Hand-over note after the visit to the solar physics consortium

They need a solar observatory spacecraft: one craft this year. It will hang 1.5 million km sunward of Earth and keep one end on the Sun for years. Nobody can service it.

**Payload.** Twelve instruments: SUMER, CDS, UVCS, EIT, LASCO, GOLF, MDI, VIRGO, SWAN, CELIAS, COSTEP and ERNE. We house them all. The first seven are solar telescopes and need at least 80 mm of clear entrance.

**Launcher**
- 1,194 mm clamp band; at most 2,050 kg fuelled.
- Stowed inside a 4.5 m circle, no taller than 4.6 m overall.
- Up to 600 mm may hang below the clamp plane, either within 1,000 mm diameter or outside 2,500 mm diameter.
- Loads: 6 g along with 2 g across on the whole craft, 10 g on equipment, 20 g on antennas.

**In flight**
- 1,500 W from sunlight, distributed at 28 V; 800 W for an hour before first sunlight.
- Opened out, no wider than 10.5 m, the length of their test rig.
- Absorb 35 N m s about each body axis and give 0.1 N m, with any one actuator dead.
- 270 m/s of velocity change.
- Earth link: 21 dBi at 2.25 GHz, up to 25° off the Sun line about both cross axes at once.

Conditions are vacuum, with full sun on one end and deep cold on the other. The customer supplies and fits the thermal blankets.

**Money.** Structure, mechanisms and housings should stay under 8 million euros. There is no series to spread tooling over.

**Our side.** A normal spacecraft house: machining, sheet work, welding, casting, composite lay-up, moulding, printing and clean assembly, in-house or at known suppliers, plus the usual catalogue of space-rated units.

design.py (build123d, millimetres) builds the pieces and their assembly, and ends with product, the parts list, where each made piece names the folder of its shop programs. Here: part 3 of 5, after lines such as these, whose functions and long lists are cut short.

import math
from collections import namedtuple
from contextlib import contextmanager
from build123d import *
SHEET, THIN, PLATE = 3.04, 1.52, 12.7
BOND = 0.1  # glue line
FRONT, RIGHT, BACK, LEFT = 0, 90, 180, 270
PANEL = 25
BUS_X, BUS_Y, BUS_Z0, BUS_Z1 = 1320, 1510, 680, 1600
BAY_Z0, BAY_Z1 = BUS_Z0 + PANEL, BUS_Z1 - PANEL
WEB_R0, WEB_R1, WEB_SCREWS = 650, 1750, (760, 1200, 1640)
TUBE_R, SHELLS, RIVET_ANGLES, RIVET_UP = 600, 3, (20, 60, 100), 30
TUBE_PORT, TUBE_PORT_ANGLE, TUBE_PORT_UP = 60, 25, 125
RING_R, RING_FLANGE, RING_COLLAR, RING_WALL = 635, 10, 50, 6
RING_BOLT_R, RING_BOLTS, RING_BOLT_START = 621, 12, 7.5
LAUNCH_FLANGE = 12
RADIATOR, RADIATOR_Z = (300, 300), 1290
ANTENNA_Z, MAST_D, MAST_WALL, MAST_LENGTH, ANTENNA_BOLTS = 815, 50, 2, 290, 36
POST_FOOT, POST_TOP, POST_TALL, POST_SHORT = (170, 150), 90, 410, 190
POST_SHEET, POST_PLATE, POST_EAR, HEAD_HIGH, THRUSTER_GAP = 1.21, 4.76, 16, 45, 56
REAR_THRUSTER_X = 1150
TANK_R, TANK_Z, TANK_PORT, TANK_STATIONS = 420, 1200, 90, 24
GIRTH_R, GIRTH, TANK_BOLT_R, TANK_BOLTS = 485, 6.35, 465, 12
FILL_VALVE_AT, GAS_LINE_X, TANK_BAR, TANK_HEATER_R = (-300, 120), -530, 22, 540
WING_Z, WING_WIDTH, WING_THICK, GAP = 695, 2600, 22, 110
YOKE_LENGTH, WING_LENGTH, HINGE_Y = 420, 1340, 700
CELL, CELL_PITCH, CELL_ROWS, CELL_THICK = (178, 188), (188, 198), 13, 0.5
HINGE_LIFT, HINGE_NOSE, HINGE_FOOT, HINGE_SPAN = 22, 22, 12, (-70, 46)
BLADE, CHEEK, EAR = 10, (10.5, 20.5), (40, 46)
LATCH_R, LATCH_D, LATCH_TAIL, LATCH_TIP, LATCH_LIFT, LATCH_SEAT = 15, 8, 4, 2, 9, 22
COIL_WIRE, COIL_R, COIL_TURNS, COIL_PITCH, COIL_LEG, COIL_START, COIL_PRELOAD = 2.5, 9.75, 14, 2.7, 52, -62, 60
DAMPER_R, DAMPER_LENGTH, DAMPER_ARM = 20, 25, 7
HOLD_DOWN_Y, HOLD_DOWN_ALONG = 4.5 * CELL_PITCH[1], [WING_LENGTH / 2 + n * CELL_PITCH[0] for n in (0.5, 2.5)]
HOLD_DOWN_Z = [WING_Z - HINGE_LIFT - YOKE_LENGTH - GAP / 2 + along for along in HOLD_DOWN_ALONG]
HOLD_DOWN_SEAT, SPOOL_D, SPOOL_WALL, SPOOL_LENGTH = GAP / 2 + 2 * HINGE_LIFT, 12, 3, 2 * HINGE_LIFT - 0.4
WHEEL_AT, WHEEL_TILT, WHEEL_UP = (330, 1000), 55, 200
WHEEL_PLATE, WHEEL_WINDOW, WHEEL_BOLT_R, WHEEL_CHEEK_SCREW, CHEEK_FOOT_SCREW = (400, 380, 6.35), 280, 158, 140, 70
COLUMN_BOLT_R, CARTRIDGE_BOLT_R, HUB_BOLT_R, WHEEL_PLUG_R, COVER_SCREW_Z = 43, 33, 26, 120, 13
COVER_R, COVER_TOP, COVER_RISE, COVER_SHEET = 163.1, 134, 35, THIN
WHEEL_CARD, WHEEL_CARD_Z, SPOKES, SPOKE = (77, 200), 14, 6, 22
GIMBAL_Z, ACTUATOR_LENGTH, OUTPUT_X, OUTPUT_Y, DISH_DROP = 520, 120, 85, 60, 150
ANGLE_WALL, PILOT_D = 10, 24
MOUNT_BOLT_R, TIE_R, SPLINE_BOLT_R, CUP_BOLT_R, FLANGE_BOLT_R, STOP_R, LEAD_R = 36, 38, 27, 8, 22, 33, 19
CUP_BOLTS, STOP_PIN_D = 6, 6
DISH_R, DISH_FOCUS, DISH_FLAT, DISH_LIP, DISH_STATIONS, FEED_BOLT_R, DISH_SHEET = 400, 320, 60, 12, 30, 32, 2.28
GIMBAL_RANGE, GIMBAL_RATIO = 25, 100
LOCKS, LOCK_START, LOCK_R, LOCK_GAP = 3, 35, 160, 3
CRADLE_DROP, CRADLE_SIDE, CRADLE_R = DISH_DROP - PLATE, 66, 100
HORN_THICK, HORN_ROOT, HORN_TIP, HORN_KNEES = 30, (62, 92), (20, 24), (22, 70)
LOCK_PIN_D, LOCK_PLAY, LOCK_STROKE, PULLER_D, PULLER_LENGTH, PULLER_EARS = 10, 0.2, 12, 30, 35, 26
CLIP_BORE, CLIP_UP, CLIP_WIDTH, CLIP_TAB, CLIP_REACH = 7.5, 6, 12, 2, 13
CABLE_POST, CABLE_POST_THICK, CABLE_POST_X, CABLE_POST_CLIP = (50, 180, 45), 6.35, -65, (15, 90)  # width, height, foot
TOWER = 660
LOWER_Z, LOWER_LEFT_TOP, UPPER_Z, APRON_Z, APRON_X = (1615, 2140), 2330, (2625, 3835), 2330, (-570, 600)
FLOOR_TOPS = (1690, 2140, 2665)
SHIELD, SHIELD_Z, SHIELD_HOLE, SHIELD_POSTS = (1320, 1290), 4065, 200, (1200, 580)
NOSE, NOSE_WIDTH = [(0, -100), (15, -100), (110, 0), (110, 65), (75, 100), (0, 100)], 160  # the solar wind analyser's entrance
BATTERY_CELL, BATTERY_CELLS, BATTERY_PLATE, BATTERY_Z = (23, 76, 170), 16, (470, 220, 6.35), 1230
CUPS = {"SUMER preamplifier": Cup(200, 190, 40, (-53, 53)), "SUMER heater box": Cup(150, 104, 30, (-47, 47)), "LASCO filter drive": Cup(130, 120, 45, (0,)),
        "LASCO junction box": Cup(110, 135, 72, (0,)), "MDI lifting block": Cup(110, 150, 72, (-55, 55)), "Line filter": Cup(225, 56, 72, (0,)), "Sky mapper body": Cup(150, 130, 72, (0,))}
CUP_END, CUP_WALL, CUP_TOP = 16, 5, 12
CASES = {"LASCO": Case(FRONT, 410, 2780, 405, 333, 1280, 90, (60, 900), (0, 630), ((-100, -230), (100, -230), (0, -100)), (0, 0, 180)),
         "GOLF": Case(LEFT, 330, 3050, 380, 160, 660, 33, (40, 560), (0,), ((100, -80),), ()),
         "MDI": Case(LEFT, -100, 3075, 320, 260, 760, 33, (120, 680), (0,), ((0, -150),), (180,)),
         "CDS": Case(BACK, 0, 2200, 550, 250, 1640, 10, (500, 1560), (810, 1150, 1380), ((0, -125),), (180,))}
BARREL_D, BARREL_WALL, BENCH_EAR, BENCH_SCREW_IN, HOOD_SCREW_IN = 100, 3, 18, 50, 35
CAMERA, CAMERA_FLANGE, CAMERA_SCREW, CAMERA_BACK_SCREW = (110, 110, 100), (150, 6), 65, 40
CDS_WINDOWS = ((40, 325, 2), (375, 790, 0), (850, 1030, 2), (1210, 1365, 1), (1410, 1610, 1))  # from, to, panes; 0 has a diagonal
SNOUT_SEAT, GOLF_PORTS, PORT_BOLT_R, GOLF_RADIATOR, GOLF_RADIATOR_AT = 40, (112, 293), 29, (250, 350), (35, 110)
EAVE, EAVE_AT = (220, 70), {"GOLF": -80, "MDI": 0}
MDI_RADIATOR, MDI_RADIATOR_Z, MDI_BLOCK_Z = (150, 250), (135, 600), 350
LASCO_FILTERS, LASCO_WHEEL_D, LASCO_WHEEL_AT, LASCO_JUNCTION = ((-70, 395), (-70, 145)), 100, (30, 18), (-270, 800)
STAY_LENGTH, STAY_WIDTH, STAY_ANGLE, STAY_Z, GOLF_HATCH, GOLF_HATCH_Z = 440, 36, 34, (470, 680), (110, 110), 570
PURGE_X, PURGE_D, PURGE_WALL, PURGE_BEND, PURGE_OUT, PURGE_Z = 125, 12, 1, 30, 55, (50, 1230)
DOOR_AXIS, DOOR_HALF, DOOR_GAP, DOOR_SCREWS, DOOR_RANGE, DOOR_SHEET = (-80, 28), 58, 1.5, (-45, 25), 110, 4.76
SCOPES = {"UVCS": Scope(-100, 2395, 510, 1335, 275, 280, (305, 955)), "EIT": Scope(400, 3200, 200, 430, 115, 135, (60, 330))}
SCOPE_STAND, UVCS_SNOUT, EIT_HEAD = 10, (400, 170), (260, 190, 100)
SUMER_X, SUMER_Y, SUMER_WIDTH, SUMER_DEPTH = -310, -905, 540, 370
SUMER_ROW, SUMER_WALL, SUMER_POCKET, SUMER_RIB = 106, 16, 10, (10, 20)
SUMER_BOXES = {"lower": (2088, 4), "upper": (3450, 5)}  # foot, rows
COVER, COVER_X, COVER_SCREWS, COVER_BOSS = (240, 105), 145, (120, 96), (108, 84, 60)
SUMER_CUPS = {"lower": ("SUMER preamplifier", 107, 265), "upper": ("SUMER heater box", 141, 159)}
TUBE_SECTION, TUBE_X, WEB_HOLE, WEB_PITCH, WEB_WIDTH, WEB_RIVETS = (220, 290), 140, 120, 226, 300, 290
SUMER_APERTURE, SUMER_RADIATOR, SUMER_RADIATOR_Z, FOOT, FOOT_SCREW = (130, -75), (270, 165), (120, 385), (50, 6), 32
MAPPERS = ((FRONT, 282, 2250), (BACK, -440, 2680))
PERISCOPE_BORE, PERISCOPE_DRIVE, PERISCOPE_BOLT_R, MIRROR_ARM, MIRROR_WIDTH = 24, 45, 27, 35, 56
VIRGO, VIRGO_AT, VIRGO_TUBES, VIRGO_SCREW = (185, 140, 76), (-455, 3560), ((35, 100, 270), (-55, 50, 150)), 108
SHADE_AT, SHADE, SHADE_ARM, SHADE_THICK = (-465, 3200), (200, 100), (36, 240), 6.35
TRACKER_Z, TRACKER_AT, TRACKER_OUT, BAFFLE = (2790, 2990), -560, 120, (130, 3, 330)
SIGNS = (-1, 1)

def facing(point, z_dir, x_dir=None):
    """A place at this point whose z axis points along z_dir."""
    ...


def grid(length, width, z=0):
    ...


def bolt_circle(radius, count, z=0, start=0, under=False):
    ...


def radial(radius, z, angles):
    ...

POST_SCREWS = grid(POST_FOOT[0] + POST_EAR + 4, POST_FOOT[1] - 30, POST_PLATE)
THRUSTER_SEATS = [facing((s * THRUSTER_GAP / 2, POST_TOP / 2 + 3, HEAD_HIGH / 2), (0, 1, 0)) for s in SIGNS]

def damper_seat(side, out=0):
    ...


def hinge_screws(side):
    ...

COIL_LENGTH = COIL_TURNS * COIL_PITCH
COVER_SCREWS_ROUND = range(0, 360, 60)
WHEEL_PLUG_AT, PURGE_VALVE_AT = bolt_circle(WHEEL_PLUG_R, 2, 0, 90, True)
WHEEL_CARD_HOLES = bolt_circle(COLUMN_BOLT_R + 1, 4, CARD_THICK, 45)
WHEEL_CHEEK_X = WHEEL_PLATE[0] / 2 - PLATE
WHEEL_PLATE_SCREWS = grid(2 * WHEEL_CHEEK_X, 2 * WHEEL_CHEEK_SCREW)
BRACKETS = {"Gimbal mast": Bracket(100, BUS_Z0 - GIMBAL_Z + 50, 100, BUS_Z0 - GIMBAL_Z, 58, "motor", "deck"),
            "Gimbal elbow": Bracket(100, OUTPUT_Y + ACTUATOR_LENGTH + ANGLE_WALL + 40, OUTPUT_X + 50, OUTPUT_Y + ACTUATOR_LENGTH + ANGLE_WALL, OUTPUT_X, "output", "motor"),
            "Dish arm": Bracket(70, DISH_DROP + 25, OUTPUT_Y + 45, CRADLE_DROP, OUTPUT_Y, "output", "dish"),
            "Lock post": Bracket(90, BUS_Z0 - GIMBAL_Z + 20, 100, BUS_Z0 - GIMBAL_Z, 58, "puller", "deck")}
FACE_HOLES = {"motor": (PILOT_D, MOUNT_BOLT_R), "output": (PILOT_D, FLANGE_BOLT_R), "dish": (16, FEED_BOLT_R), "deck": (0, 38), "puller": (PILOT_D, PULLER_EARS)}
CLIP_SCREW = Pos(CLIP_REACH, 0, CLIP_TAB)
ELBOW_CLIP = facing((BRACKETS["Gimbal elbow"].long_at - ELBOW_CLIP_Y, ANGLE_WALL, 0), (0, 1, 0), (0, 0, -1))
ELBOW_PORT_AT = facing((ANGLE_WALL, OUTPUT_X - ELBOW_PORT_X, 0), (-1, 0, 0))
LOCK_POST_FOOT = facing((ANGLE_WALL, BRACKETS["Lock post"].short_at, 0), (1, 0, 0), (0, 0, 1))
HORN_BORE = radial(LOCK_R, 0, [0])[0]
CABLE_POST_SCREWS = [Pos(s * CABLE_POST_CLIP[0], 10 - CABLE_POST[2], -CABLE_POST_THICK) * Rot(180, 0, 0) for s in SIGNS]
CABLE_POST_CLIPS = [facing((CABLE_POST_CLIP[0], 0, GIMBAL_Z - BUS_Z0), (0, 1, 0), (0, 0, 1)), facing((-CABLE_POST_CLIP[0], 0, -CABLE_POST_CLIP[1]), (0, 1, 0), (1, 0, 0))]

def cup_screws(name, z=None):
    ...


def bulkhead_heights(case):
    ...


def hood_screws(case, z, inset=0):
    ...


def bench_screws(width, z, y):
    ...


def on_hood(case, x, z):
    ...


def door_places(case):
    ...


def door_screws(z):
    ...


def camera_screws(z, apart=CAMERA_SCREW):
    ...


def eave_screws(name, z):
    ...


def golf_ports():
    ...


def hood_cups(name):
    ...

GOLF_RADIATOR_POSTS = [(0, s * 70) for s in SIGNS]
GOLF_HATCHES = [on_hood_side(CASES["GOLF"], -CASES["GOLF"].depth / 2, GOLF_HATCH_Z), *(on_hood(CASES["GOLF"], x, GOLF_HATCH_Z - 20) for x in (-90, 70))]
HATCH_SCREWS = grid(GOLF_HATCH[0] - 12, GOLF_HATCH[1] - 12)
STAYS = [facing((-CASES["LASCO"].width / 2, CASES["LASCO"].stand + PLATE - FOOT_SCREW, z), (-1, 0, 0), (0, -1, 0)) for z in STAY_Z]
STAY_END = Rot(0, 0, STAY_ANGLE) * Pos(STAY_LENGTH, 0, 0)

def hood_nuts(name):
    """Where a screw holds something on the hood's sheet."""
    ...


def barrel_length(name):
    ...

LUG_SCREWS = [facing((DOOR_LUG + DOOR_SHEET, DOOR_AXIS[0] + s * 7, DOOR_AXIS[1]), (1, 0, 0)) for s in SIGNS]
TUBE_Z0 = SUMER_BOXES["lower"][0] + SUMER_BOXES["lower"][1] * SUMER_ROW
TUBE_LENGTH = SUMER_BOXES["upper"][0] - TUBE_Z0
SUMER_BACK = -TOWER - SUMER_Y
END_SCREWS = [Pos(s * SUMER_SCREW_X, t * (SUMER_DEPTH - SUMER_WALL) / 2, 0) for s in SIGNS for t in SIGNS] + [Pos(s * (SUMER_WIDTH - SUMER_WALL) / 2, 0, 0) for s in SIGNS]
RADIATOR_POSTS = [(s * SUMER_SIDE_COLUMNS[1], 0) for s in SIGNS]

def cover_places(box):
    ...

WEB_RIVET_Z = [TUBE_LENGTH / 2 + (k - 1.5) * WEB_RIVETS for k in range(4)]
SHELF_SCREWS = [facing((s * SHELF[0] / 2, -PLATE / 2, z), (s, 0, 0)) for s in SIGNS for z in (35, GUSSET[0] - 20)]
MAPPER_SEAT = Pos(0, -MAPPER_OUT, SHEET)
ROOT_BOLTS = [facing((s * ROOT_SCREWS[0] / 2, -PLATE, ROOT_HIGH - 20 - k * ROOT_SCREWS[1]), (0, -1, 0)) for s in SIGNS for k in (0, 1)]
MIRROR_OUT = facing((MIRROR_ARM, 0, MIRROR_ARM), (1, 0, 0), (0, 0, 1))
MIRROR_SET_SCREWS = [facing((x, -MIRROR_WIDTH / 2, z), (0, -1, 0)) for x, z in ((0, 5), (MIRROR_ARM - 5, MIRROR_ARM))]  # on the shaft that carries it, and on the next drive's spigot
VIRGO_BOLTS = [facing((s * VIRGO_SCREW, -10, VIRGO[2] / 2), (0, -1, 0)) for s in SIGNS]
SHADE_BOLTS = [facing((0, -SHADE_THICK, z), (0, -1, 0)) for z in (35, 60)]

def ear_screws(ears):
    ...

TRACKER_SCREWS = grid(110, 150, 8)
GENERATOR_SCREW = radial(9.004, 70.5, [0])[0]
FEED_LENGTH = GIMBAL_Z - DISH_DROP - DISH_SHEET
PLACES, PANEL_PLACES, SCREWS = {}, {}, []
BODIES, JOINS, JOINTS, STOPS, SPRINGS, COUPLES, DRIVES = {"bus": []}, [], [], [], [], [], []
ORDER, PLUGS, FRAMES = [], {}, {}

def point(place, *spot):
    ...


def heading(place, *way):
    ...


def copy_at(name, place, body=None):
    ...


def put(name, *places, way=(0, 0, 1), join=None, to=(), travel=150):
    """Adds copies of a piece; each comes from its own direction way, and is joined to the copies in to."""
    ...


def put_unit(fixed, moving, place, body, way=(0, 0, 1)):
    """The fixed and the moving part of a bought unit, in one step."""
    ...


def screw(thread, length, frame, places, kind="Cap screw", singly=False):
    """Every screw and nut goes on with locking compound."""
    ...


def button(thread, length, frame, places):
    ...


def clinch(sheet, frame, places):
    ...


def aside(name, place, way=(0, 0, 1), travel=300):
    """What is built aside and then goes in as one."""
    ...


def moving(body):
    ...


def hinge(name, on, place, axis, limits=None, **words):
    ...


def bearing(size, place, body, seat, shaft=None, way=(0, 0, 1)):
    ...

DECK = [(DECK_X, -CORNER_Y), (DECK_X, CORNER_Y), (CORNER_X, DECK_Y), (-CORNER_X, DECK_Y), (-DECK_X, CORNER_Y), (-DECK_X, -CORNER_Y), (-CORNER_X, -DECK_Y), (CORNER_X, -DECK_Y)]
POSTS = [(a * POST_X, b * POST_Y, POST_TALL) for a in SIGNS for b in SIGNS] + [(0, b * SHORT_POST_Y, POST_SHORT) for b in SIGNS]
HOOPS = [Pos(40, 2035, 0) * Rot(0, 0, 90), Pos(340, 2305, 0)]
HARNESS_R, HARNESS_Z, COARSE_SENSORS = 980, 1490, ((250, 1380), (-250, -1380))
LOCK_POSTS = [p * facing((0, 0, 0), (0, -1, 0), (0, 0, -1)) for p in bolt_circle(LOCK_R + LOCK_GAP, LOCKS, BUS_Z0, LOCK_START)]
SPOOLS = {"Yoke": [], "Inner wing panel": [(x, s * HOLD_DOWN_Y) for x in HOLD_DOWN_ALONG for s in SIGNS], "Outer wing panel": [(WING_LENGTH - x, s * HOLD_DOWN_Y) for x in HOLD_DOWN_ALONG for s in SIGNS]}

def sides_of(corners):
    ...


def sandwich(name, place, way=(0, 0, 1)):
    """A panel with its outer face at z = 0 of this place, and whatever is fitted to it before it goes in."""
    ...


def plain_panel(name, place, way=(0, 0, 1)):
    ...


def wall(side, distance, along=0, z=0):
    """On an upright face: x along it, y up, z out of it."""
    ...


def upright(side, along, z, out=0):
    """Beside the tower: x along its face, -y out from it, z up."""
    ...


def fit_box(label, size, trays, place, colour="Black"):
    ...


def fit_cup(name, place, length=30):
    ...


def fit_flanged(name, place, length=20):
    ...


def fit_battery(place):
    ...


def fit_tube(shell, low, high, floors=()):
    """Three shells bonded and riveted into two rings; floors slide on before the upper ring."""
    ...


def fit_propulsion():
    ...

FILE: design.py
def fit_wheel(number, x, y):
    stand = Pos(x * WHEEL_AT[0], y * WHEEL_AT[1], BAY_Z0) * Rot(0, 0, math.degrees(math.atan2(-y, -x)))
    tilt, name = math.radians(WHEEL_TILT), f"wheel {number}"
    at = stand * facing((0, 0, WHEEL_UP), (-math.sin(tilt), 0, math.cos(tilt)), (0, 1, 0)) * Pos(0, 0, WHEEL_PLATE[2])
    with aside("wheel stand", stand):
        with aside("wheel", at):
            put("Wheel base", at)
            put("Column O-ring", at * Pos(0, 0, 5.4))
            column = put("Wheel column", at)
            put("Sealing washer", *(at * p for p in bolt_circle(COLUMN_BOLT_R, 4, 0, 0, True)), travel=10)
            screw(4, 12, at, bolt_circle(COLUMN_BOLT_R, 4, -1, 0, True))
            put("Wheel plug", at, way=(0, 0, -1), join="glue", to=column)
            lower = bearing(6001, at * Pos(0, 0, 6), name, column)
            stator = put("Wheel stator", at, join="glue", to=column)
            with moving(name), aside("wheel rotor", at):
                shaft = put("Wheel shaft", at, join="press", to=lower)
                rotor = put("Wheel rotor", at, join="glue", to=shaft)
            with aside("cartridge", at):
                cartridge = put("Wheel cartridge", at)
                put("Wave spring", at, way=(0, 0, -1))
                bearing(6001, at * Pos(0, 0, 60), name, None, shaft, (0, 0, -1))
                put("Keeper ring", at, way=(0, 0, -1), join="press", to=cartridge)
            screw(4, 12, at, bolt_circle(CARTRIDGE_BOLT_R, 4, 68))
            put("Wheel card", at * Pos(0, 0, WHEEL_CARD_Z))
            screw(3, 8, at * Pos(0, 0, WHEEL_CARD_Z), WHEEL_CARD_HOLES)
            with moving(name):
                put("Wheel hub", at, join="press", to=shaft)
                put("Hub washer", at)
                screw(6, 16, at, [Pos(0, 0, 94)])
                put("Flywheel", at)
                screw(4, 12, at, bolt_circle(HUB_BOLT_R, SPOKES, 90))
            put("Connector", at * WHEEL_PLUG_AT, travel=10)
            put("Purge valve", at * PURGE_VALVE_AT, travel=10)
            put("Wheel O-ring", at * Pos(0, 0, 20))
            put("Wheel cover", at * Pos(0, 0, COVER_TOP) * Rot(180, 0, 0), way=(0, 0, -1))
            button(3, 6, at, radial(COVER_R + COVER_SHEET, COVER_SCREW_Z, COVER_SCREWS_ROUND))
        put("Wheel plate", at, way=(0, 0, -1))
        screw(5, 16, at, bolt_circle(WHEEL_BOLT_R, 6, -WHEEL_PLATE[2], 30, True))
        put("Wheel cheek", *(stand * Pos(0, s * WHEEL_CHEEK_X, 0) * Rot(90, 0, 0) for s in SIGNS), way=(0, -1, 0))
        screw(5, 16, at, WHEEL_PLATE_SCREWS)
    screw(6, 35, stand, [p * Rot(180, 0, 0) for p in grid(2 * CHEEK_FOOT_SCREW, 2 * WHEEL_CHEEK_X, -PANEL)])
    hinge(name, "bus", at, (0, 0, 1))
    DRIVES.append({"joint": name, "by": [stator, rotor], "rated": 0.14, "peak": 0.21, "speed": 21600})  # 2 A and 3 A; 3,600 rpm takes 26.4 V and stores 37 N m s
    FRAMES[name] = at


def fit_thrusters(frame, seats):
    put("Thruster", *(frame * s for s in seats), travel=15)


def fit_post(x, y, height):
    at = Pos(x, y, BUS_Z1) * Rot(0, 0, 180 * (y < 0))
    with aside("post", at):
        foot, name = put("Post foot", at), "Tall post half" if height == POST_TALL else "Short post half"
        first = put(name, at * Pos(0, 0, POST_PLATE), join="weld", to=foot)
        second = put(name, at * Pos(0, 0, POST_PLATE) * Rot(0, 0, 180), way=(0, 1, 0), join="weld", to=[foot, first])
        put("Post head", head := at * Pos(0, 0, POST_PLATE + height), join="weld", to=[first, second])
        fit_thrusters(head, THRUSTER_SEATS)
    screw(5, 20, at, POST_SCREWS)


def deck_screws(spots):
    return [Pos(u, z, 0) for u in spots for z in (BUS_Z0 + PANEL / 2, BUS_Z1 - PANEL / 2)]


BAY_BOXES = {RIGHT: ("regulator", "distribution", "wheel drive", "transponder A"), LEFT: ("data handling", "attitude computer", "mechanism drive", "transponder B"),
             FRONT: ("discharge regulators A", "tape recorder"), BACK: ("discharge regulators B", "solid-state recorder")}
WEB_BOXES = ("thruster drive", "fault electronics", "release electronics", "power amplifier")
LARGE_BOX_AT, MEDIUM_BOX_AT, END_BOX_AT, WEB_BOX_R, BOX_Z = 240, 680, 480, 1420, 1110


def close_bay(side):
    at = wall(side, BUS_X if side in (LEFT, RIGHT) else BUS_Y)
    inside = lambda along, z: at * Pos(along, z, -PANEL) * Rot(0, 180, 0)
    if side in (LEFT, RIGHT):
        with sandwich("Wing side panel", at):
            for label, size, along in zip(BAY_BOXES[side], ("large", "large", "medium", "medium"), (-LARGE_BOX_AT, LARGE_BOX_AT, -MEDIUM_BOX_AT, MEDIUM_BOX_AT)):
                fit_box(label, size, 3, inside(along, BOX_Z))
        button(6, 40, at, deck_screws((-1200, -500, 120, 500, 1200)))
        for spot in grid(2 * HOLD_DOWN_Y, HOLD_DOWN_Z[1] - HOLD_DOWN_Z[0]):
            fit_flanged("Hold-down", at * Pos(0, sum(HOLD_DOWN_Z) / 2, 0) * spot)
        return
    with sandwich("End panel", at) as (_, face):
        fit_battery(inside(0, BATTERY_Z))
        for label, s in zip(BAY_BOXES[side], SIGNS):
            fit_box(label, "medium", 3, inside(s * END_BOX_AT, BATTERY_Z))
        with aside("antenna", at):
            foot = put("Antenna foot", base := at * Pos(0, ANTENNA_Z, 0))
            mast = put("Antenna mast", base * Pos(0, 0, 6), join="glue", to=foot)
            put("Low-gain antenna", base * Pos(0, 0, 6 + MAST_LENGTH), join="glue", to=mast)
        screw(5, 20, base, bolt_circle(ANTENNA_BOLTS, 4, 6, 45))
        if side == FRONT:
            put("Mirror radiator", at * Pos(0, RADIATOR_Z + 110, 0), join="glue", to=face)
    button(6, 40, at, deck_screws((-800, -270, 270, 800)))


def fit_service_core():
    plain_panel("Rear deck", Pos(0, 0, BAY_Z0))
    with aside("thrust tube", Location()):
        fit_tube("Thrust tube shell", BAY_Z0, BAY_Z1, [("Propulsion floor", TANK_Z - GIRTH / 2)])
        put("Film heater", *bolt_circle(TANK_HEATER_R, 4, TANK_Z - GIRTH / 2 - PANEL, TUBE_PORT_ANGLE, True), join="glue", to="Propulsion floor skin-1")
    put("Launcher ring", under := Pos(0, 0, BUS_Z0) * Rot(180, 0, 0))
    screw(8, 50, under, bolt_circle(RING_BOLT_R, RING_BOLTS, LAUNCH_FLANGE, RING_BOLT_START))
    put("Grommet", *radial(TUBE_R, BAY_Z0 + TUBE_PORT_UP, [TUBE_PORT_ANGLE]), join="glue", to="Thrust tube shell-1", travel=20)
    fit_propulsion()
    for number, (x, y) in enumerate(((1, 1), (-1, 1), (-1, -1), (1, -1)), 1):
        fit_wheel(number, x, y)
    for x, y in ((850, -250), (850, 250), (-850, 0)):
        fit_flanged("Gyro", Pos(x, y, BAY_Z0))
    seats, fills = grid(2 * REAR_THRUSTER_X, THRUSTER_GAP), [Pos(FILL_VALVE_AT[0], s * FILL_VALVE_AT[1], 0) for s in SIGNS]
    SCREWS.extend((12, 12, under * seat) for seat in seats + fills)
    fit_thrusters(under, seats)
    put("Fill valve", *(under * seat for seat in fills), travel=15)
    for x, y in COARSE_SENSORS:
        fit_flanged("Coarse Sun sensor", under * Pos(x, -y, 0))
    diagonals = [Rot(0, 0, a) for a in (45, 135, 225, 315)]
    for k, (turn, label) in enumerate(zip(diagonals, WEB_BOXES)):
        with sandwich("Shear web", web := turn * wall(FRONT, PANEL / 2), (0, 1, 0)):
            fit_box(label, "large", 3, web * Pos(WEB_BOX_R, BOX_Z, 0) * (Location() if k % 2 else Pos(0, 0, -PANEL) * Rot(0, 180, 0)))
    button(6, 40, under, [turn * Pos(r, 0, 0) for turn in diagonals for r in WEB_SCREWS])
    plain_panel("Top deck", top := Pos(0, 0, BUS_Z1))
    button(6, 40, top, [turn * Pos(r, 0, 0) for turn in diagonals for r in WEB_SCREWS])


def close_service_module():
    screw(8, 45, Pos(0, 0, BAY_Z1) * Rot(180, 0, 0), bolt_circle(RING_BOLT_R, RING_BOLTS, RING_FLANGE, RING_BOLT_START), singly=True)
    for side in (RIGHT, LEFT, FRONT, BACK):
        close_bay(side)
    for a, b in list(sides_of(DECK))[1::2]:
        along = (Vector(b) - Vector(a)).normalized()
        at = facing((Vector(a) + Vector(b)) / 2, along.rotate(Axis.Z, -90), along) * Pos(0, 0, PANEL)
        plain_panel("Corner panel", at)
        button(6, 40, at, deck_screws((-150, 150)))
    for post in POSTS:
        fit_post(*post)


# ---- Gimbal and dish

DISH_LOCKS = {f"dish lock {k + 1}": LOCK_STROKE for k in range(LOCKS)}


def fit_actuator(name, on, at):
    rotor_body = f"{name} rotor"
    with moving(on), aside("actuator", at):
        housing = put("Motor housing", at)
        rear = bearing(626, at * Pos(0, 0, 6), rotor_body, housing)
        stator = put("Stepper stator", at, join="glue", to=housing)
        with moving(rotor_body), aside("stepper rotor", at):
            shaft = put("Rotor shaft", at, join="press", to=rear)
            rotor = put("Stepper rotor", at, join="glue", to=shaft)
        with aside("mid plate", at):
            plate = put("Mid plate", at)
            bearing(626, at * Pos(0, 0, 46), rotor_body, plate, shaft, (0, 0, -1))
        put("Circular spline", at)
        screw(3, 12, at, bolt_circle(SPLINE_BOLT_R, 4, 66, 45))
        with moving(rotor_body):
            generator = put("Wave generator", at)
            put("Set screw M3x6", at * GENERATOR_SCREW, travel=30)
        with aside("output stage", at):
            gear = put("Gear housing", at)
            inner = [bearing(6805, at * Pos(0, 0, z), name, gear, way=(0, 0, way)) for z, way in ((88, -1), (99, 1))]
            put("Stop pin", at * Pos(STOP_R, 0, 98), join="press", to=gear)
            track, wiper = put_unit("Potentiometer track", "Potentiometer wiper", at, name)
            with moving(name):
                output = put("Output shaft", at, join="press", to=inner)
                cup = put("Flexspline", at, way=(0, 0, -1))
                screw(4, 10, at, bolt_circle(CUP_BOLT_R, CUP_BOLTS, 84, 0, True))
            JOINS.extend([[track, gear, "glue"], [wiper, output, "glue"]])
        screw(4, 55, at, bolt_circle(TIE_R, 4, 10, 0, True))
    with moving(on):
        screw(5, 20, at, bolt_circle(MOUNT_BOLT_R, 4, -ANGLE_WALL, 45, True))
    hinge(name, on, at, (0, 0, 1), [-GIMBAL_RANGE, GIMBAL_RANGE], after=DISH_LOCKS)
    hinge(rotor_body, on, at, (0, 0, 1))
    COUPLES.append({"follows": rotor_body, "drive": name, "ratio": -GIMBAL_RATIO, "between": [generator, cup], "unit": True})
    DRIVES.append({"joint": name, "by": [stator, rotor], "rated": 12, "peak": 14, "speed": 1})  # 0.2 N m, 100:1, 70% at best; it holds by its current, and at launch the lock pins carry the dish
    FRAMES[name] = at


def fit_clips(*places):
    put("Cable clip", *places, travel=20)
    screw(4, 10, Location(), [place * CLIP_SCREW for place in places])


def fit_launch_lock():
    for post in LOCK_POSTS:
        put("Lock post", post, way=(1, 0, 0))
        screw(5, 25, post * LOCK_POST_FOOT, bolt_circle(FACE_HOLES["deck"][1], 4, 0, 45))
    with moving("dish yaw"), aside("cradle", Location(), (0, 0, -1)):
        plate, turns = put("Cradle plate", Pos(0, 0, GIMBAL_Z - DISH_DROP)), bolt_circle(0, LOCKS, GIMBAL_Z, LOCK_START)
        horns = put("Cradle horn", *turns, join="weld", to=plate)  # TIG, 5 mm fillets all round, in a jig that holds the three bores; left as welded, and sized for 0.4 of the yield
        for horn, turn in zip(horns, turns):
            put("Lock bush", turn * HORN_BORE * Pos(0, 0, -HORN_TIP[0]), join="press", to=horn, travel=30)
    for name, post in zip(DISH_LOCKS, LOCK_POSTS):
        FRAMES[name] = at = post * facing((BRACKETS["Lock post"].long_at, ANGLE_WALL, 0), (0, 1, 0), (0, 0, -1))
        case, pin = put_unit("Pin puller", "Pin puller pin", at, name)
        screw(5, 16, at, ear_screws(PULLER_EARS))
        JOINTS.append({"name": name, "type": "slide", "on": "bus", "moves": name, "at": point(at), "axis": heading(at, 0, 0, 1), "range": [0, LOCK_STROKE]})
        STOPS.extend({"joint": name, "at": end, "between": [pin, case]} for end in (0, LOCK_STROKE))
        DRIVES.append({"joint": name, "by": [case, pin], "rated": 110, "peak": 110, "speed": 120})


def fit_dish():
    output_screws = bolt_circle(FLANGE_BOLT_R, 4, ACTUATOR_LENGTH + ANGLE_WALL, 45)
    mast = facing((OUTPUT_X + ACTUATOR_LENGTH + ANGLE_WALL, 0, BUS_Z0), (0, 1, 0), (0, 0, -1))
    elbow = facing((OUTPUT_X, OUTPUT_Y + ACTUATOR_LENGTH + ANGLE_WALL, GIMBAL_Z), (0, 0, -1), (0, -1, 0))
    arm = facing((0, OUTPUT_Y, GIMBAL_Z - CRADLE_DROP), (1, 0, 0), (0, 0, 1))
    put("Gimbal mast", mast, way=(1, 0, 0))
    screw(5, 25, mast * facing((ANGLE_WALL, BRACKETS["Gimbal mast"].short_at, 0), (1, 0, 0), (0, 0, 1)), bolt_circle(FACE_HOLES["deck"][1], 4, 0, 45))
    fit_actuator("dish pitch", "bus", first := mast * facing((BRACKETS["Gimbal mast"].long_at, ANGLE_WALL, 0), (0, 1, 0), (0, 0, 1)))
    with moving("dish pitch"):
        put("Gimbal elbow", elbow, way=(0, 1, 0))
        screw(5, 16, first, output_screws)
    fit_actuator("dish yaw", "dish pitch", second := elbow * facing((ANGLE_WALL, OUTPUT_X, 0), (1, 0, 0), (0, 0, 1)))
    with moving("dish pitch"):
        put("Grommet 10", elbow * ELBOW_PORT_AT, join="glue", to="Gimbal elbow-1", travel=20)
        fit_clips(elbow * ELBOW_CLIP)
    with moving("dish yaw"):
        put("Dish arm", arm, way=(0, 1, 0))
        screw(5, 16, second, output_screws)
        ORDER[-1] = {"put": ORDER[-1]["put"], "path": [[0, -150, 0], [0, 0, -400]]}
    with aside("cable post", post := Pos(CABLE_POST_X, -CLIP_UP, BUS_Z0), (0, 0, -1)):
        put("Cable post", post)
        fit_clips(*(post * clip for clip in CABLE_POST_CLIPS))
    screw(5, 20, post, CABLE_POST_SCREWS)
    fit_launch_lock()
    with moving("dish yaw"):
        put("Dish", bowl := Pos(0, 0, FEED_LENGTH) * Rot(180, 0, 0))
        put("Dish feed", bowl)
        screw(5, 35, Pos(0, 0, GIMBAL_Z - CRADLE_DROP), bolt_circle(FEED_BOLT_R, 4, ANGLE_WALL, 45), singly=True)


# ---- Wings

def fit_fork(at):
    fork = put("Hinge fork", at, way=(1, 0, 0))
    screw(5, 25, at, hinge_screws(-1))
    return fork

def fit_tongue(at):
    tongue = put("Hinge tongue", at, way=(-1, 0, 0))
    put("Hinge bush", at * facing((0, -BLADE, 0), (0, 1, 0)), join="press", to=tongue)
    screw(5, 25, at, hinge_screws(1))
    return tongue


def pin_hinge(at, fork, inner, outer, latch):
    along = at * facing((0, 0, 0), (0, 1, 0), (1, 0, 0))
    with moving(inner):
        coil = put("Latch spring", along * Pos(-LATCH_R, 0, LATCH_SEAT), way=(0, -1, 0), travel=30)
        with moving(latch):
            pin = put("Latch pin", along * Pos(-LATCH_R, 0, 0), way=(0, 0, -1), travel=80)
            clip = put("Latch clip", along * Pos(-LATCH_R, 0, EAR[1]), way=(-1, 0, 0), travel=15)
        put("Hinge pin", along, way=(0, 0, -1), travel=60)
        put("Hinge clip", along * Pos(0, 0, 20.65) * Rot(0, 0, 90), way=(-1, 0, 0), travel=30)
        spring = put("Hinge spring", at, way=(0, -1, 0), travel=55)
    JOINTS.append({"name": latch, "type": "slide", "on": inner, "moves": latch, "at": point(at, -LATCH_R, 0, 0), "axis": heading(at, 0, 1, 0), "range": [0, LATCH_LIFT]})
    STOPS.extend([{"joint": latch, "at": 0, "between": [clip, fork]}, {"joint": latch, "at": LATCH_LIFT, "between": [pin, fork]}])
    SPRINGS.extend([{"copy": coil, "from": [latch, point(at, -LATCH_R, LATCH_SEAT, 0)], "to": [inner, point(at, -LATCH_R, EAR[0], 0)]},
                    {"copy": spring, "from": [inner, point(at, -COIL_LEG, COIL_START + COIL_LENGTH, -COIL_R)], "to": [outer, point(at, COIL_LEG, COIL_START, -COIL_R)]}])
    return pin


FOLDS = (("root", "Yoke", YOKE_LENGTH, -1, 90), ("elbow", "Inner wing panel", WING_LENGTH, 1, 180), ("tip", "Outer wing panel", WING_LENGTH, -1, 180))  # folds up (1) or down, and how far
LATCHES = []


def fit_wing(hand, turn):
    lines, x = [], BUS_X
    for _, _, length, fold, _ in FOLDS:
        lines.append([turn * Pos(x + GAP / 2, s * HINGE_Y, WING_Z + fold * HINGE_LIFT) * Rot(90 - 90 * fold, 0, 0) for s in SIGNS])
        x += GAP + length
    inner, forks, x, first = "bus", [fit_fork(at) for at in lines[0]], BUS_X + GAP, {}
    for k, (fold_name, panel, length, fold, angle) in enumerate(FOLDS):
        name, at = f"{hand} {fold_name}", turn * Pos(x, 0, WING_Z + WING_THICK / 2)
        with moving(name), sandwich(panel, at, (1, 0, 0)) as (core, face):
            if SPOOLS[panel]:
                put("Hold-down spool", *(at * Pos(x, y, -(WING_THICK + SPOOL_LENGTH) / 2) for x, y in SPOOLS[panel]), join="glue", to=core)
            strings = length // CELL_PITCH[0]
            put("Cell string", *(at * Pos(length / 2 + (n - (strings - 1) / 2) * CELL_PITCH[0], 0, 0) for n in range(strings)), join="glue", to=face)
            tongues, next_forks = [fit_tongue(h) for h in lines[k]], [fit_fork(h) for line in lines[k + 1:k + 2] for h in line]
        LATCHES.extend(latches := [f"{name} latch {n}" for n in (1, 2)])
        first.update({latch: LATCH_LIFT for latch in latches})
        pins = [pin_hinge(*parts, inner, name, latch) for *parts, latch in zip(lines[k], forks, latches)]
        with moving(inner):
            put_unit("Damper", "Damper shaft", lines[k][0], name)
            screw(5, 20, lines[k][0], [damper_seat(-1, 2 * DAMPER_ARM)])
        with moving(name):
            screw(5, 16, lines[k][0], [damper_seat(1, DAMPER_ARM - BOND)])
        hinge(name, inner, lines[k][0], (0, -1, 0), [0, angle], after=dict(first), holds_by=[pins[0], tongues[0]])
        first[name] = angle
        STOPS.append({"joint": name, "at": 0, "between": [tongues[0], forks[0]]})
        FRAMES[name] = inner, turn * Pos(x - GAP / 2, 0, WING_Z), fold
        inner, forks, x = name, next_forks, x + length + GAP


# ---- Instruments

DOORS = []


def fit_door(name, at):
    with aside("door", at):
        pair = put_unit("Door drive", "Door drive output", at, name)
        with moving(name):
            put("Door", at, way=(1, 0, 0))
            screw(3, 12, at, LUG_SCREWS)
    screw(4, 20, at, door_screws(-PLATE))
    hinge(name, "bus", at * Pos(0, *DOOR_AXIS), (1, 0, 0), [0, DOOR_RANGE])
    DRIVES.append({"joint": name, "by": pair, "rated": 1, "peak": 1.5, "speed": 10})
    DOORS.append(name)
    FRAMES[name] = at


def fit_barrel(name, piece, at, length, seats):
    with aside("barrel", at, (0, 0, -1)):
        barrel = put(piece, at, join="glue", to=seats)
        put("Objective", at * Pos(0, 0, length - 30), join="glue", to=barrel)
    put("Camera", at, way=(0, 0, -1))
    screw(5, 16, at, camera_screws(-CAMERA_FLANGE[1]))
    PLUGS[name, sum(key[0] == name for key in PLUGS)] = at * Pos(0, 0, -CAMERA[2]) * Rot(180, 0, 0)
    return barrel


@contextmanager
def on_legs(name, at, stand, width, ears):
    """An instrument is built aside and set on four titanium spacers."""
    spots = [(s * (width / 2 + BENCH_EAR), z) for s in SIGNS for z in ears]
    put(f"Spacer {stand}", *(at * facing((x, PLATE + stand, z), (0, -1, 0)) for x, z in spots))
    with aside(name, at, (0, -1, 0)):
        put(f"{name} bench", at)
        yield
    screw(6, math.ceil((stand + PLATE + 12) / 5) * 5, at, [facing((x, 0, z), (0, -1, 0)) for x, z in spots])


def fit_case(name):
    case = CASES[name]
    at, top = upright(case.side, case.along, case.z, case.stand + PLATE), Pos(0, 0, case.length)
    with on_legs(name, at, case.stand, case.width, case.ears):
        seats = [put(f"{name} bulkhead", at * Pos(0, 0, z), way=(0, -1, 0)) for z in case.frames]
        drums = [put("CDS drum", at * Pos(*case.barrels[0], case.frames[-1] + PLATE), join="glue", to=seats[-1])] if name == "CDS" else []
        with aside("top bulkhead", at):
            seats.append(put(f"{name} top", at * top * Pos(0, 0, -PLATE), join="glue", to=drums))
            for k, door in enumerate(door_places(case), 1):
                fit_door(f"{name} door" + f" {k}" * (len(case.doors) > 1), at * top * door)
        screw(5, 25, at, [p for z in bulkhead_heights(case) for p in bench_screws(case.width, z + PLATE / 2, PLATE)])
        barrels = [fit_barrel(name, f"{name} barrel", at * Pos(x, y, case.frames[0]), barrel_length(name), seats) for x, y in case.barrels]
        with aside("hood", at, (0, -1, 0)):
            hood = put(f"{name} hood", at)
            if hood_nuts(name):
                clinch(hood, at, hood_nuts(name))
            if name == "CDS":
                put("CDS radiator", at * on_hood(case, 0, sum(CDS_WINDOWS[2][:2]) / 2) * Pos(0, 0, -SHEET - THIN), way=(0, 0, -1), join="glue", to=hood)
            for stay in STAYS if name == "LASCO" else ():
                put("LASCO stay", at * stay * Rot(0, 0, STAY_ANGLE))
                screw(6, 25, at * stay * STAY_END, [Pos(0, 0, PLATE)])
                put("Nut M6", at * stay * STAY_END * Pos(0, 0, -SHEET) * Rot(180, 0, 0), travel=15)
        button(4, 10, at, [p for z in bulkhead_heights(case) for p in hood_screws(case, z + PLATE / 2)])
        for cup, place in hood_cups(name):
            fit_cup(cup, at * place)
            if cup == "LASCO filter drive":
                put("Spacer 10", post := at * place * Pos(*LASCO_WHEEL_AT, CUPS[cup].depth))
                put("Spoked radiator", post * Pos(0, 0, 10))
                screw(4, 25, post, [Pos(0, 0, 10 + SHEET)])
        if name in EAVE_AT:
            put("Eave", at * top * Pos(EAVE_AT[name], -case.depth - 10, 0))
            button(4, 10, at, eave_screws(name, case.length + THIN))
        if name == "LASCO":
            put("Purge line", at * on_hood(case, PURGE_X, sum(PURGE_Z) / 2) * Rot(0, 0, 90), join="glue", to=hood)
        if name == "MDI":
            put("MDI radiator", *(at * on_hood(case, 0, z) for z in MDI_RADIATOR_Z), join="glue", to=hood)
        if name == "GOLF":
            put("GOLF snout", at * top * Pos(*case.barrels[0], 0), join="glue", to=barrels)
            for port in golf_ports():
                put("GOLF port", at * port)
                screw(3, 8, at * port, bolt_circle(PORT_BOLT_R, 6, 5))
            for hatch in GOLF_HATCHES:
                put("GOLF hatch", at * hatch)
                button(3, 6, at * hatch * Pos(0, 0, THIN), HATCH_SCREWS)
            face = at * on_hood(case, *GOLF_RADIATOR_AT)
            put("Spacer 33", *(face * Pos(*p) for p in GOLF_RADIATOR_POSTS))
            put("GOLF radiator", face * Pos(0, 0, 33))
            button(4, 45, face, [Pos(*p, 33 + SHEET) for p in GOLF_RADIATOR_POSTS])
    if name == "LASCO":
        fit_feet([at * Pos(-case.width / 2 - PLATE, case.stand + PLATE, z) * Rot(0, 0, 180) for z in STAY_Z], 16)
    FRAMES[name] = at


def fit_feet(feet, length):
    put("Angle foot", *feet, way=(1, 0, 0), travel=40)
    screw(6, length, Location(), [f * facing((FOOT[1], FOOT_SCREW, 0), (1, 0, 0)) for f in feet], singly=True)
    screw(6, 20, Location(), [f * facing((FOOT_SCREW, FOOT[1], 0), (0, 1, 0)) for f in feet], singly=True)


def fit_scope(name):
    scope = SCOPES[name]
    at = upright(RIGHT, scope.along, scope.z, SCOPE_STAND + PLATE)
    axis = at * Pos(0, -scope.axis, 0)
    with on_legs(name, at, SCOPE_STAND, 2 * scope.frame, (scope.frames[0], scope.frames[1] + PLATE)):
        frames = put(f"{name} frame", *(at * Pos(0, 0, z) for z in scope.frames), way=(0, -1, 0))
        screw(5, 25, at, [p for z in scope.frames for p in bench_screws(2 * scope.frame, z + PLATE / 2, PLATE)])
        shell = put(f"{name} shell", axis * Rot(0, 0, 90), join="glue", to=frames)
        discs = [put(f"{name} disc", axis * Pos(0, 0, z), join="glue", to=shell) for z in (0, SCOPE_BARREL[name] - PLATE)]
        fit_barrel(name, f"{name} barrel", axis, SCOPE_BARREL[name], discs)
        collar = put(f"{name} collar", top := axis * Pos(0, 0, scope.length - PLATE), join="glue", to=shell)
        if name == "UVCS":
            put("UVCS snout", top * Rot(0, 0, 90), join="glue", to=collar)
        else:
            put("EIT head", top * Pos(0, 0, EIT_HEAD[1]) * Rot(180, 0, 0), way=(0, 0, -1), join="glue", to=collar)


SCOPE_BARREL = {"UVCS": 1000, "EIT": 430}


def fit_sumer():
    at = Pos(SUMER_X, SUMER_Y, 0)
    flanges = [at * Pos(0, 0, TUBE_Z0), at * Pos(0, 0, TUBE_Z0 + TUBE_LENGTH - PLATE)]
    feet = [f * Pos(s * SUMER_WIDTH / 2, SUMER_BACK, PLATE / 2) * (Rot(180, 0, 0) if s > 0 else Rot(0, 0, 180)) for f in flanges for s in SIGNS]
    with aside("SUMER", at, (0, -1, 0)):
        tubes = put("SUMER tube", *(flanges[0] * Pos(s * TUBE_X, 0, 0) * Rot(0, 0, 90 + 90 * s) for s in SIGNS))
        for side in (FRONT, BACK):
            put("SUMER web", web := at * wall(side, TUBE_SECTION[1] / 2, 0, TUBE_Z0 + TUBE_LENGTH / 2))
            put("Web rivet", *(web * Pos(s * TUBE_X, z - TUBE_LENGTH / 2, SHEET) for s in SIGNS for z in WEB_RIVET_Z), travel=12)
        for flange, (box, (foot, rows)), up in zip(flanges, SUMER_BOXES.items(), (1, -1)):
            plate = put("SUMER flange", flange, way=(0, 0, -up), join="glue", to=tubes)
            for tube, s in zip(tubes, SIGNS):
                for t in SIGNS:
                    out = Vector(s, t * 1.15, 0).normalized()
                    root = Vector(s * TUBE_X, t * (TUBE_SECTION[1] - TUBE_SECTION[0]) / 2, PLATE * (up > 0)) + out * (TUBE_SECTION[0] / 2)
                    put("SUMER strut", flange * facing(root, out.cross(Vector(0, 0, up)), out), way=(1, 0, 0), join="glue", to=[tube, plate])
            front, left = at * wall(FRONT, SUMER_DEPTH / 2, 0, foot), at * wall(LEFT, SUMER_WIDTH / 2, 0, foot)
            put(f"SUMER {box} side", left, at * wall(RIGHT, SUMER_WIDTH / 2, 0, foot))
            put(f"SUMER {box} wall", front, at * wall(BACK, SUMER_DEPTH / 2, 0, foot))
            inward = lambda z, way: [Pos(0, 0, z) * p * Rot(90 - 90 * way, 0, 0) for p in END_SCREWS]
            screw(4, 20, flange, inward(PLATE * (up > 0), up), singly=True)
            end = at * Pos(0, 0, foot - PLATE if up > 0 else foot + rows * SUMER_ROW)
            with aside("SUMER end", end, (0, 0, -up)):
                lid = put("SUMER base" if up > 0 else "SUMER roof", end)
                if up > 0:
                    put("Concave mirror", end * Pos(*SUMER_APERTURE, PLATE), join="glue", to=lid)
                    put("Camera", end * Pos(-TUBE_X, 0, PLATE + CAMERA[2]))
                    screw(5, 20, end * Pos(-TUBE_X, 0, 0), camera_screws(0, CAMERA_BACK_SCREW))
                else:  # sunlight goes down one tube and up it again, across under the roof, and down the other to the camera
                    put("Fold mirror", end * Pos(SUMER_APERTURE[0], 0, 0) * Rot(180, 0, 0), join="glue", to=lid)
                    put("Grating", end * Pos(-TUBE_X, 0, 0) * Rot(0, 180, 0), join="glue", to=lid)
                    fit_door("SUMER door", end * Pos(*SUMER_APERTURE, PLATE))
            screw(4, 20, end, inward(PLATE * (up < 0), -up))
            put("SUMER cover", *(front * p for p in cover_places(box)))
            screw(3, 10, front, [cover * p for cover in cover_places(box) for p in grid(*COVER_SCREWS, 3)])
            name, x, y = SUMER_CUPS[box]
            fit_cup(name, front * Pos(x, y, 0))
        for z in SUMER_RADIATOR_Z:
            put("Spacer 33", *(left * Pos(x, z, 0) for x, _ in RADIATOR_POSTS))
            put("SUMER radiator", left * Pos(0, z, 33))
            button(4, 45, left, [Pos(x, z, 33 + SHEET) for x, _ in RADIATOR_POSTS])
    fit_feet(feet, 20)


PERISCOPES = []


def fit_mapper(number, at):
    with aside("mapper shelf", at, (0, -1, 0)):
        clinch(put("Mapper shelf", at), at * MAPPER_SEAT, cup_screws("Sky mapper body", 0))
        put("Mapper root", at)
        button(4, 10, at, SHELF_SCREWS)
    screw(6, 25, at, ROOT_BOLTS)
    base, cup = at * MAPPER_SEAT, CUPS["Sky mapper body"]
    with aside("sky mapper", base):
        seat, on, place = put("Sky mapper body", base), "bus", base * Pos(0, 0, cup.depth) * Rot(0, 0, 90)
        put("Lyman-alpha detector", base * Pos(0, 0, cup.depth - CUP_TOP - 45), way=(0, 0, -1), join="glue", to=seat)
        for name, limit in ((f"periscope {number} turn", 180), (f"periscope {number} nod", 90)):
            with moving(on):
                pair = put_unit("Periscope drive", "Periscope drive output", place, name)
                if on == "bus":
                    screw(4, 20, place, bolt_circle(PERISCOPE_BOLT_R, 2, -CUP_TOP, 0, True))
                else:
                    put("Set screw M4x16", block * MIRROR_SET_SCREWS[1], travel=20)
            hinge(name, on, place, (0, 0, 1), [-limit, limit])
            DRIVES.append({"joint": name, "by": pair, "rated": 1, "peak": 1.5, "speed": 10})
            PERISCOPES.append(name)
            FRAMES[name] = place
            with moving(name):
                seat = put("Mirror block", block := place * Pos(0, 0, PERISCOPE_DRIVE))
                put("Set screw M4x16", block * MIRROR_SET_SCREWS[0], travel=20)
                put("Periscope mirror", block * facing((0, 0, MIRROR_ARM), (-1, 0, 1), (1, 0, 1)), join="glue", to=seat)
            on, place = name, block * MIRROR_OUT
    screw(4, 30, base, cup_screws("Sky mapper body"))
    FRAMES["mapper", number] = base


# Boxes on the tower: label, tray, trays, side, along, height, turn, colour
TOWER_BOXES = (("SUMER electronics", "square", 3, FRONT, -450, 1815, 90, "Black"), ("SUMER power", "flat", 3, FRONT, -196, 1764, 180, "Black"),
               ("SUMER processor", "flat", 3, FRONT, -196, 1916, 0, "Black"), ("SWAN electronics", "small", 3, FRONT, 78, 1892, 0, "Black"),
               ("LASCO electronics", "medium", 3, FRONT, 468, 1812, 0, "Pale"), ("GOLF electronics", "large", 4, LEFT, 430, 1975, 0, "Wrapped"),
               ("MDI electronics", "medium", 2, LEFT, -330, 1860, 0, "Grey"), ("UVCS electronics", "medium", 2, RIGHT, -250, 1860, 0, "Grey"),
               ("CDS electronics", "square", 2, BACK, -45, 1915, 0, "Grey"), ("VIRGO electronics", "cube", 2, BACK, 215, 1945, 0, "Black"),
               ("CELIAS electronics", "square", 3, BACK, 480, 1975, 0, "Grey"), ("tower power A", "flat", 3, BACK, 190, 1762, 180, "Black"),
               ("tower power B", "flat", 3, BACK, 425, 1762, 180, "Black"), ("tracker electronics", "cube", 2, BACK, 500, 3060, 180, "Grey"),
               ("ERNE", "small", 2, BACK, 520, 3680, -115, "Gold"), ("EPHIN", "small", 2, BACK, 445, 3490, -115, "Gold"), ("LION", "cube", 2, BACK, 405, 3315, -115, "Gold"),
               ("MTOF", "square", 3, LEFT, -460, 3650, 180, "Black"))
HEATERS = ((FRONT, 195, 2970), (LEFT, 250, 2900), (LEFT, 500, 2900), (LEFT, -120, 2900))
FLOOR_SCREWS = (-580, -300, 300, 580)


def fit_tower():
    fit_tube("Tower tube shell", BUS_Z1, UPPER_Z[1] - PANEL, [("Tower floor", z) for z in FLOOR_TOPS])
    plain_panel("Tower roof", roof := Pos(0, 0, UPPER_Z[1]))
    screw(8, 35, roof, bolt_circle(RING_BOLT_R, RING_BOLTS, 0, RING_BOLT_START))
    faces = {}
    for side, word in ((LEFT, "left"), (RIGHT, "right"), (FRONT, "front"), (BACK, "back")):
        for tier, tops in (("Lower", FLOOR_TOPS[:2]), ("Upper", (FLOOR_TOPS[2], UPPER_Z[1]))):
            faces[tier, side] = plain_panel(f"{tier} {word} panel", wall(side, TOWER))
            button(6, 40, wall(side, TOWER), [Pos(u, z - PANEL / 2, 0) for z in tops for u in FLOOR_SCREWS if not (side == LEFT and z == FLOOR_TOPS[1] and u > 0)])
    for side, along, z in HEATERS:
        put("Film heater", wall(side, TOWER, along, z), join="glue", to=faces["Upper", side][1])
    for label, size, trays, side, along, z, turn, colour in TOWER_BOXES:
        lid, top = fit_box(label, size, trays, wall(side, TOWER, along, z) * Rot(0, 0, turn), colour)
        if colour == "Wrapped":
            put("Protective wrap", FRAMES[label, 0][0], join="glue", to=f"Wrapped {size} tray-{trays}", travel=300)
        if label == "MTOF":
            with aside("nose", top):
                wrap = put("Nose wrap", nose := top * facing((0, 0, 0), (1, 0, 0), (0, 0, 1)), join="glue", to=lid)
                for s in SIGNS:
                    put("Nose cheek", nose * Pos(0, 0, s * (NOSE_WIDTH + SHEET) / 2 - SHEET / 2), way=(0, 0, s), join="weld", to=wrap)
    fit_cup("Line filter", wall(FRONT, TOWER, -450, 1962), 35)
    put("Blanket hoop", *(wall(LEFT, TOWER) * h for h in HOOPS), join="glue", to=faces["Lower", LEFT][0])
    for number, (side, along, z) in enumerate(MAPPERS, 1):
        fit_mapper(number, upright(side, along, z))
    fit_sumer()
    for name in CASES:
        fit_case(name)
    for name in SCOPES:
        fit_scope(name)
    for z in TRACKER_Z:
        with aside("star tracker", at := wall(LEFT, TOWER, TRACKER_AT, z)):
            tracker = put("Star tracker", at)
            put("Tracker baffle", at * facing((-170, 0, TRACKER_OUT), (-1, 0, 0)), join="glue", to=tracker)
        screw(5, 20, at, TRACKER_SCREWS)
    with aside("VIRGO", at := upright(BACK, *VIRGO_AT), (0, -1, 0)):
        body = put("VIRGO body", at)
        for (x, _, length), name in zip(VIRGO_TUBES, ("VIRGO radiometer tube", "VIRGO photometer tube")):
            tube = put(name, seat := at * Pos(x, -VIRGO[1] / 2 - 5, 16), join="glue", to=body)
            put("Radiometer", seat, join="glue", to=body, travel=300)
            if x > 0:
                put("Objective", seat * Pos(0, 0, length - 30), join="glue", to=tube)
    screw(5, 25, at, VIRGO_BOLTS)
    put("Shade", at := upright(BACK, *SHADE_AT), way=(0, -1, 0))
    screw(5, 20, at, SHADE_BOLTS)
    fit_box("STOF", "small", 3, roof * Pos(-340, 350, 0) * Rot(0, 0, 180))
    fit_box("Sun sensor electronics", "square", 2, roof * Pos(-330, -320, 0))
    for s in SIGNS:
        fit_flanged("Fine Sun sensor", roof * Pos(s * 62, 0, 0) * Rot(0, 0, 90))
    posts = [Pos(s * SHIELD_POSTS[0] / 2, t * SHIELD_POSTS[1], 0) for s in SIGNS for t in SIGNS] + [Pos(s * 500, 0, 0) for s in SIGNS]
    put("Spacer 205", *(roof * p for p in posts))
    plain_panel("Sunshield", shield := Pos(0, 0, SHIELD_Z))
    screw(6, 245, shield, posts)


fit_service_core()
with aside("payload module", Location()):
    fit_tower()
close_service_module()
fit_dish()
fit_wing("right", Location())
fit_wing("left", Rot(0, 0, 180))
ORDER.append({"put": [copy_at("Hydrazine", Pos(0, 0, TANK_Z))], "in_place": "poured"})  # pumped in by its fill valve; helium follows by the other


# ================================================================ harness and fuel lines

CABLES = []
COPPER, WHITE, TITANIUM = "#c4601c plastic", "#e9e7df plastic", "titanium"


def cable(diameter, finish, *corners, bend=4.5):
    """A cable through these corners, rounded to so many diameters; a corner on a moving body is (body, point)."""
    corners = [(c[0], Vector(c[1])) if isinstance(c, tuple) and isinstance(c[0], str) else ("bus", Vector(c)) for c in corners]
    corners = [c for c, before in zip(corners, [None, *corners]) if not before or (c[1] - before[1]).length > 0.5]
    legs = [b[1] - a[1] for a, b in zip(corners, corners[1:])]
    ways = [leg.normalized() for leg in legs]
    wants = [0, *(bend * diameter * math.tan(math.radians(a.get_angle(b) / 2)) for a, b in zip(ways, ways[1:])), 0]
    shares = [min(1, leg.length / (a + b + 1e-9)) for leg, a, b in zip(legs, wants, wants[1:])]
    through = [(*corners[0], ways[0])]
    for k, (body, corner) in enumerate(corners[1:-1], 1):
        cut = wants[k] * min(shares[k - 1:k + 1])
        through += [(body, corner - ways[k - 1] * cut, ways[k - 1]), (body, corner + ways[k] * cut, ways[k])]
    through.append((*corners[-1], ways[-1]))
    through = [t for t, after in zip(through, [*through[1:], None]) if not after or (t[1] - after[1]).length > 2]
    CABLES.append({"d": diameter, "finish": finish, "through": [[body, [round(v, 1) for v in at], [round(v, 3) for v in way]] for body, at, way in through]})


def spots(place, *points, on=None):
    return [(on, point(place, *p)) if on else point(place, *p) for p in points]


def plug(label, tray=0, out=45):
    """Out of a box's plug or a camera's back."""
    return spots(PLUGS[label, tray], (0, 0, 0), (0, 0, out))


def door_lead(name, *points):
    """Out of the end of a door drive, and on by points in the door's frame."""
    return spots(FRAMES[name], (-70, *DOOR_AXIS), (-105, *DOOR_AXIS), *points)


# ---- Service module: one eight-sided loom under the top deck, through the holes in the shear webs

LANES = [(r, z) for z in range(-48, 49, 12) for r in range(-48, 49, 12) if math.hypot(r, z) < 64]


def loom(diameter, finish, start, end):
    """Two tails join the loom at their last points and meet along it, the short way round."""
    wider, higher = LANES[len(CABLES) * 7 % len(LANES)]
    radius, z = HARNESS_R + wider, HARNESS_Z + higher
    ends = [Vector(*tail[-1][:2], z) for tail in (start, end)]
    a, b = (math.degrees(math.atan2(e.Y, e.X)) for e in ends)
    turn = (b - a + 180) % 360 - 180
    webs = sorted((w for w in range(-405, 406, 90) if min(a, a + turn) < w < max(a, a + turn)), reverse=turn < 0)
    gates = [Vector(radius, math.copysign(150, turn) * s, z).rotate(Axis.Z, w) for w in webs for s in SIGNS]
    if not webs and abs(turn) > 40:
        gates = [Vector(radius, 0, z).rotate(Axis.Z, a + turn / 2)]
    level = lambda tail: tail[:-1] if math.dist(point(Pos(*tail[-1]))[:2], point(Pos(*Vector(tail[-2][1] if isinstance(tail[-2][0], str) else tail[-2])))[:2]) < 0.5 else tail
    cable(diameter, finish, *level(start), ends[0], *gates, ends[1], *level(end)[::-1])


def from_tube(*points, lane=0, lift=0):
    """Out of the thrust tube by its port."""
    return [*points, *spots(Rot(0, 0, TUBE_PORT_ANGLE) * Pos(0, lane, BAY_Z0 + TUBE_PORT_UP + abs(lane) + lift - 10), (TUBE_R - 60, 0, 0), (TUBE_R + 90, 0, 0))]
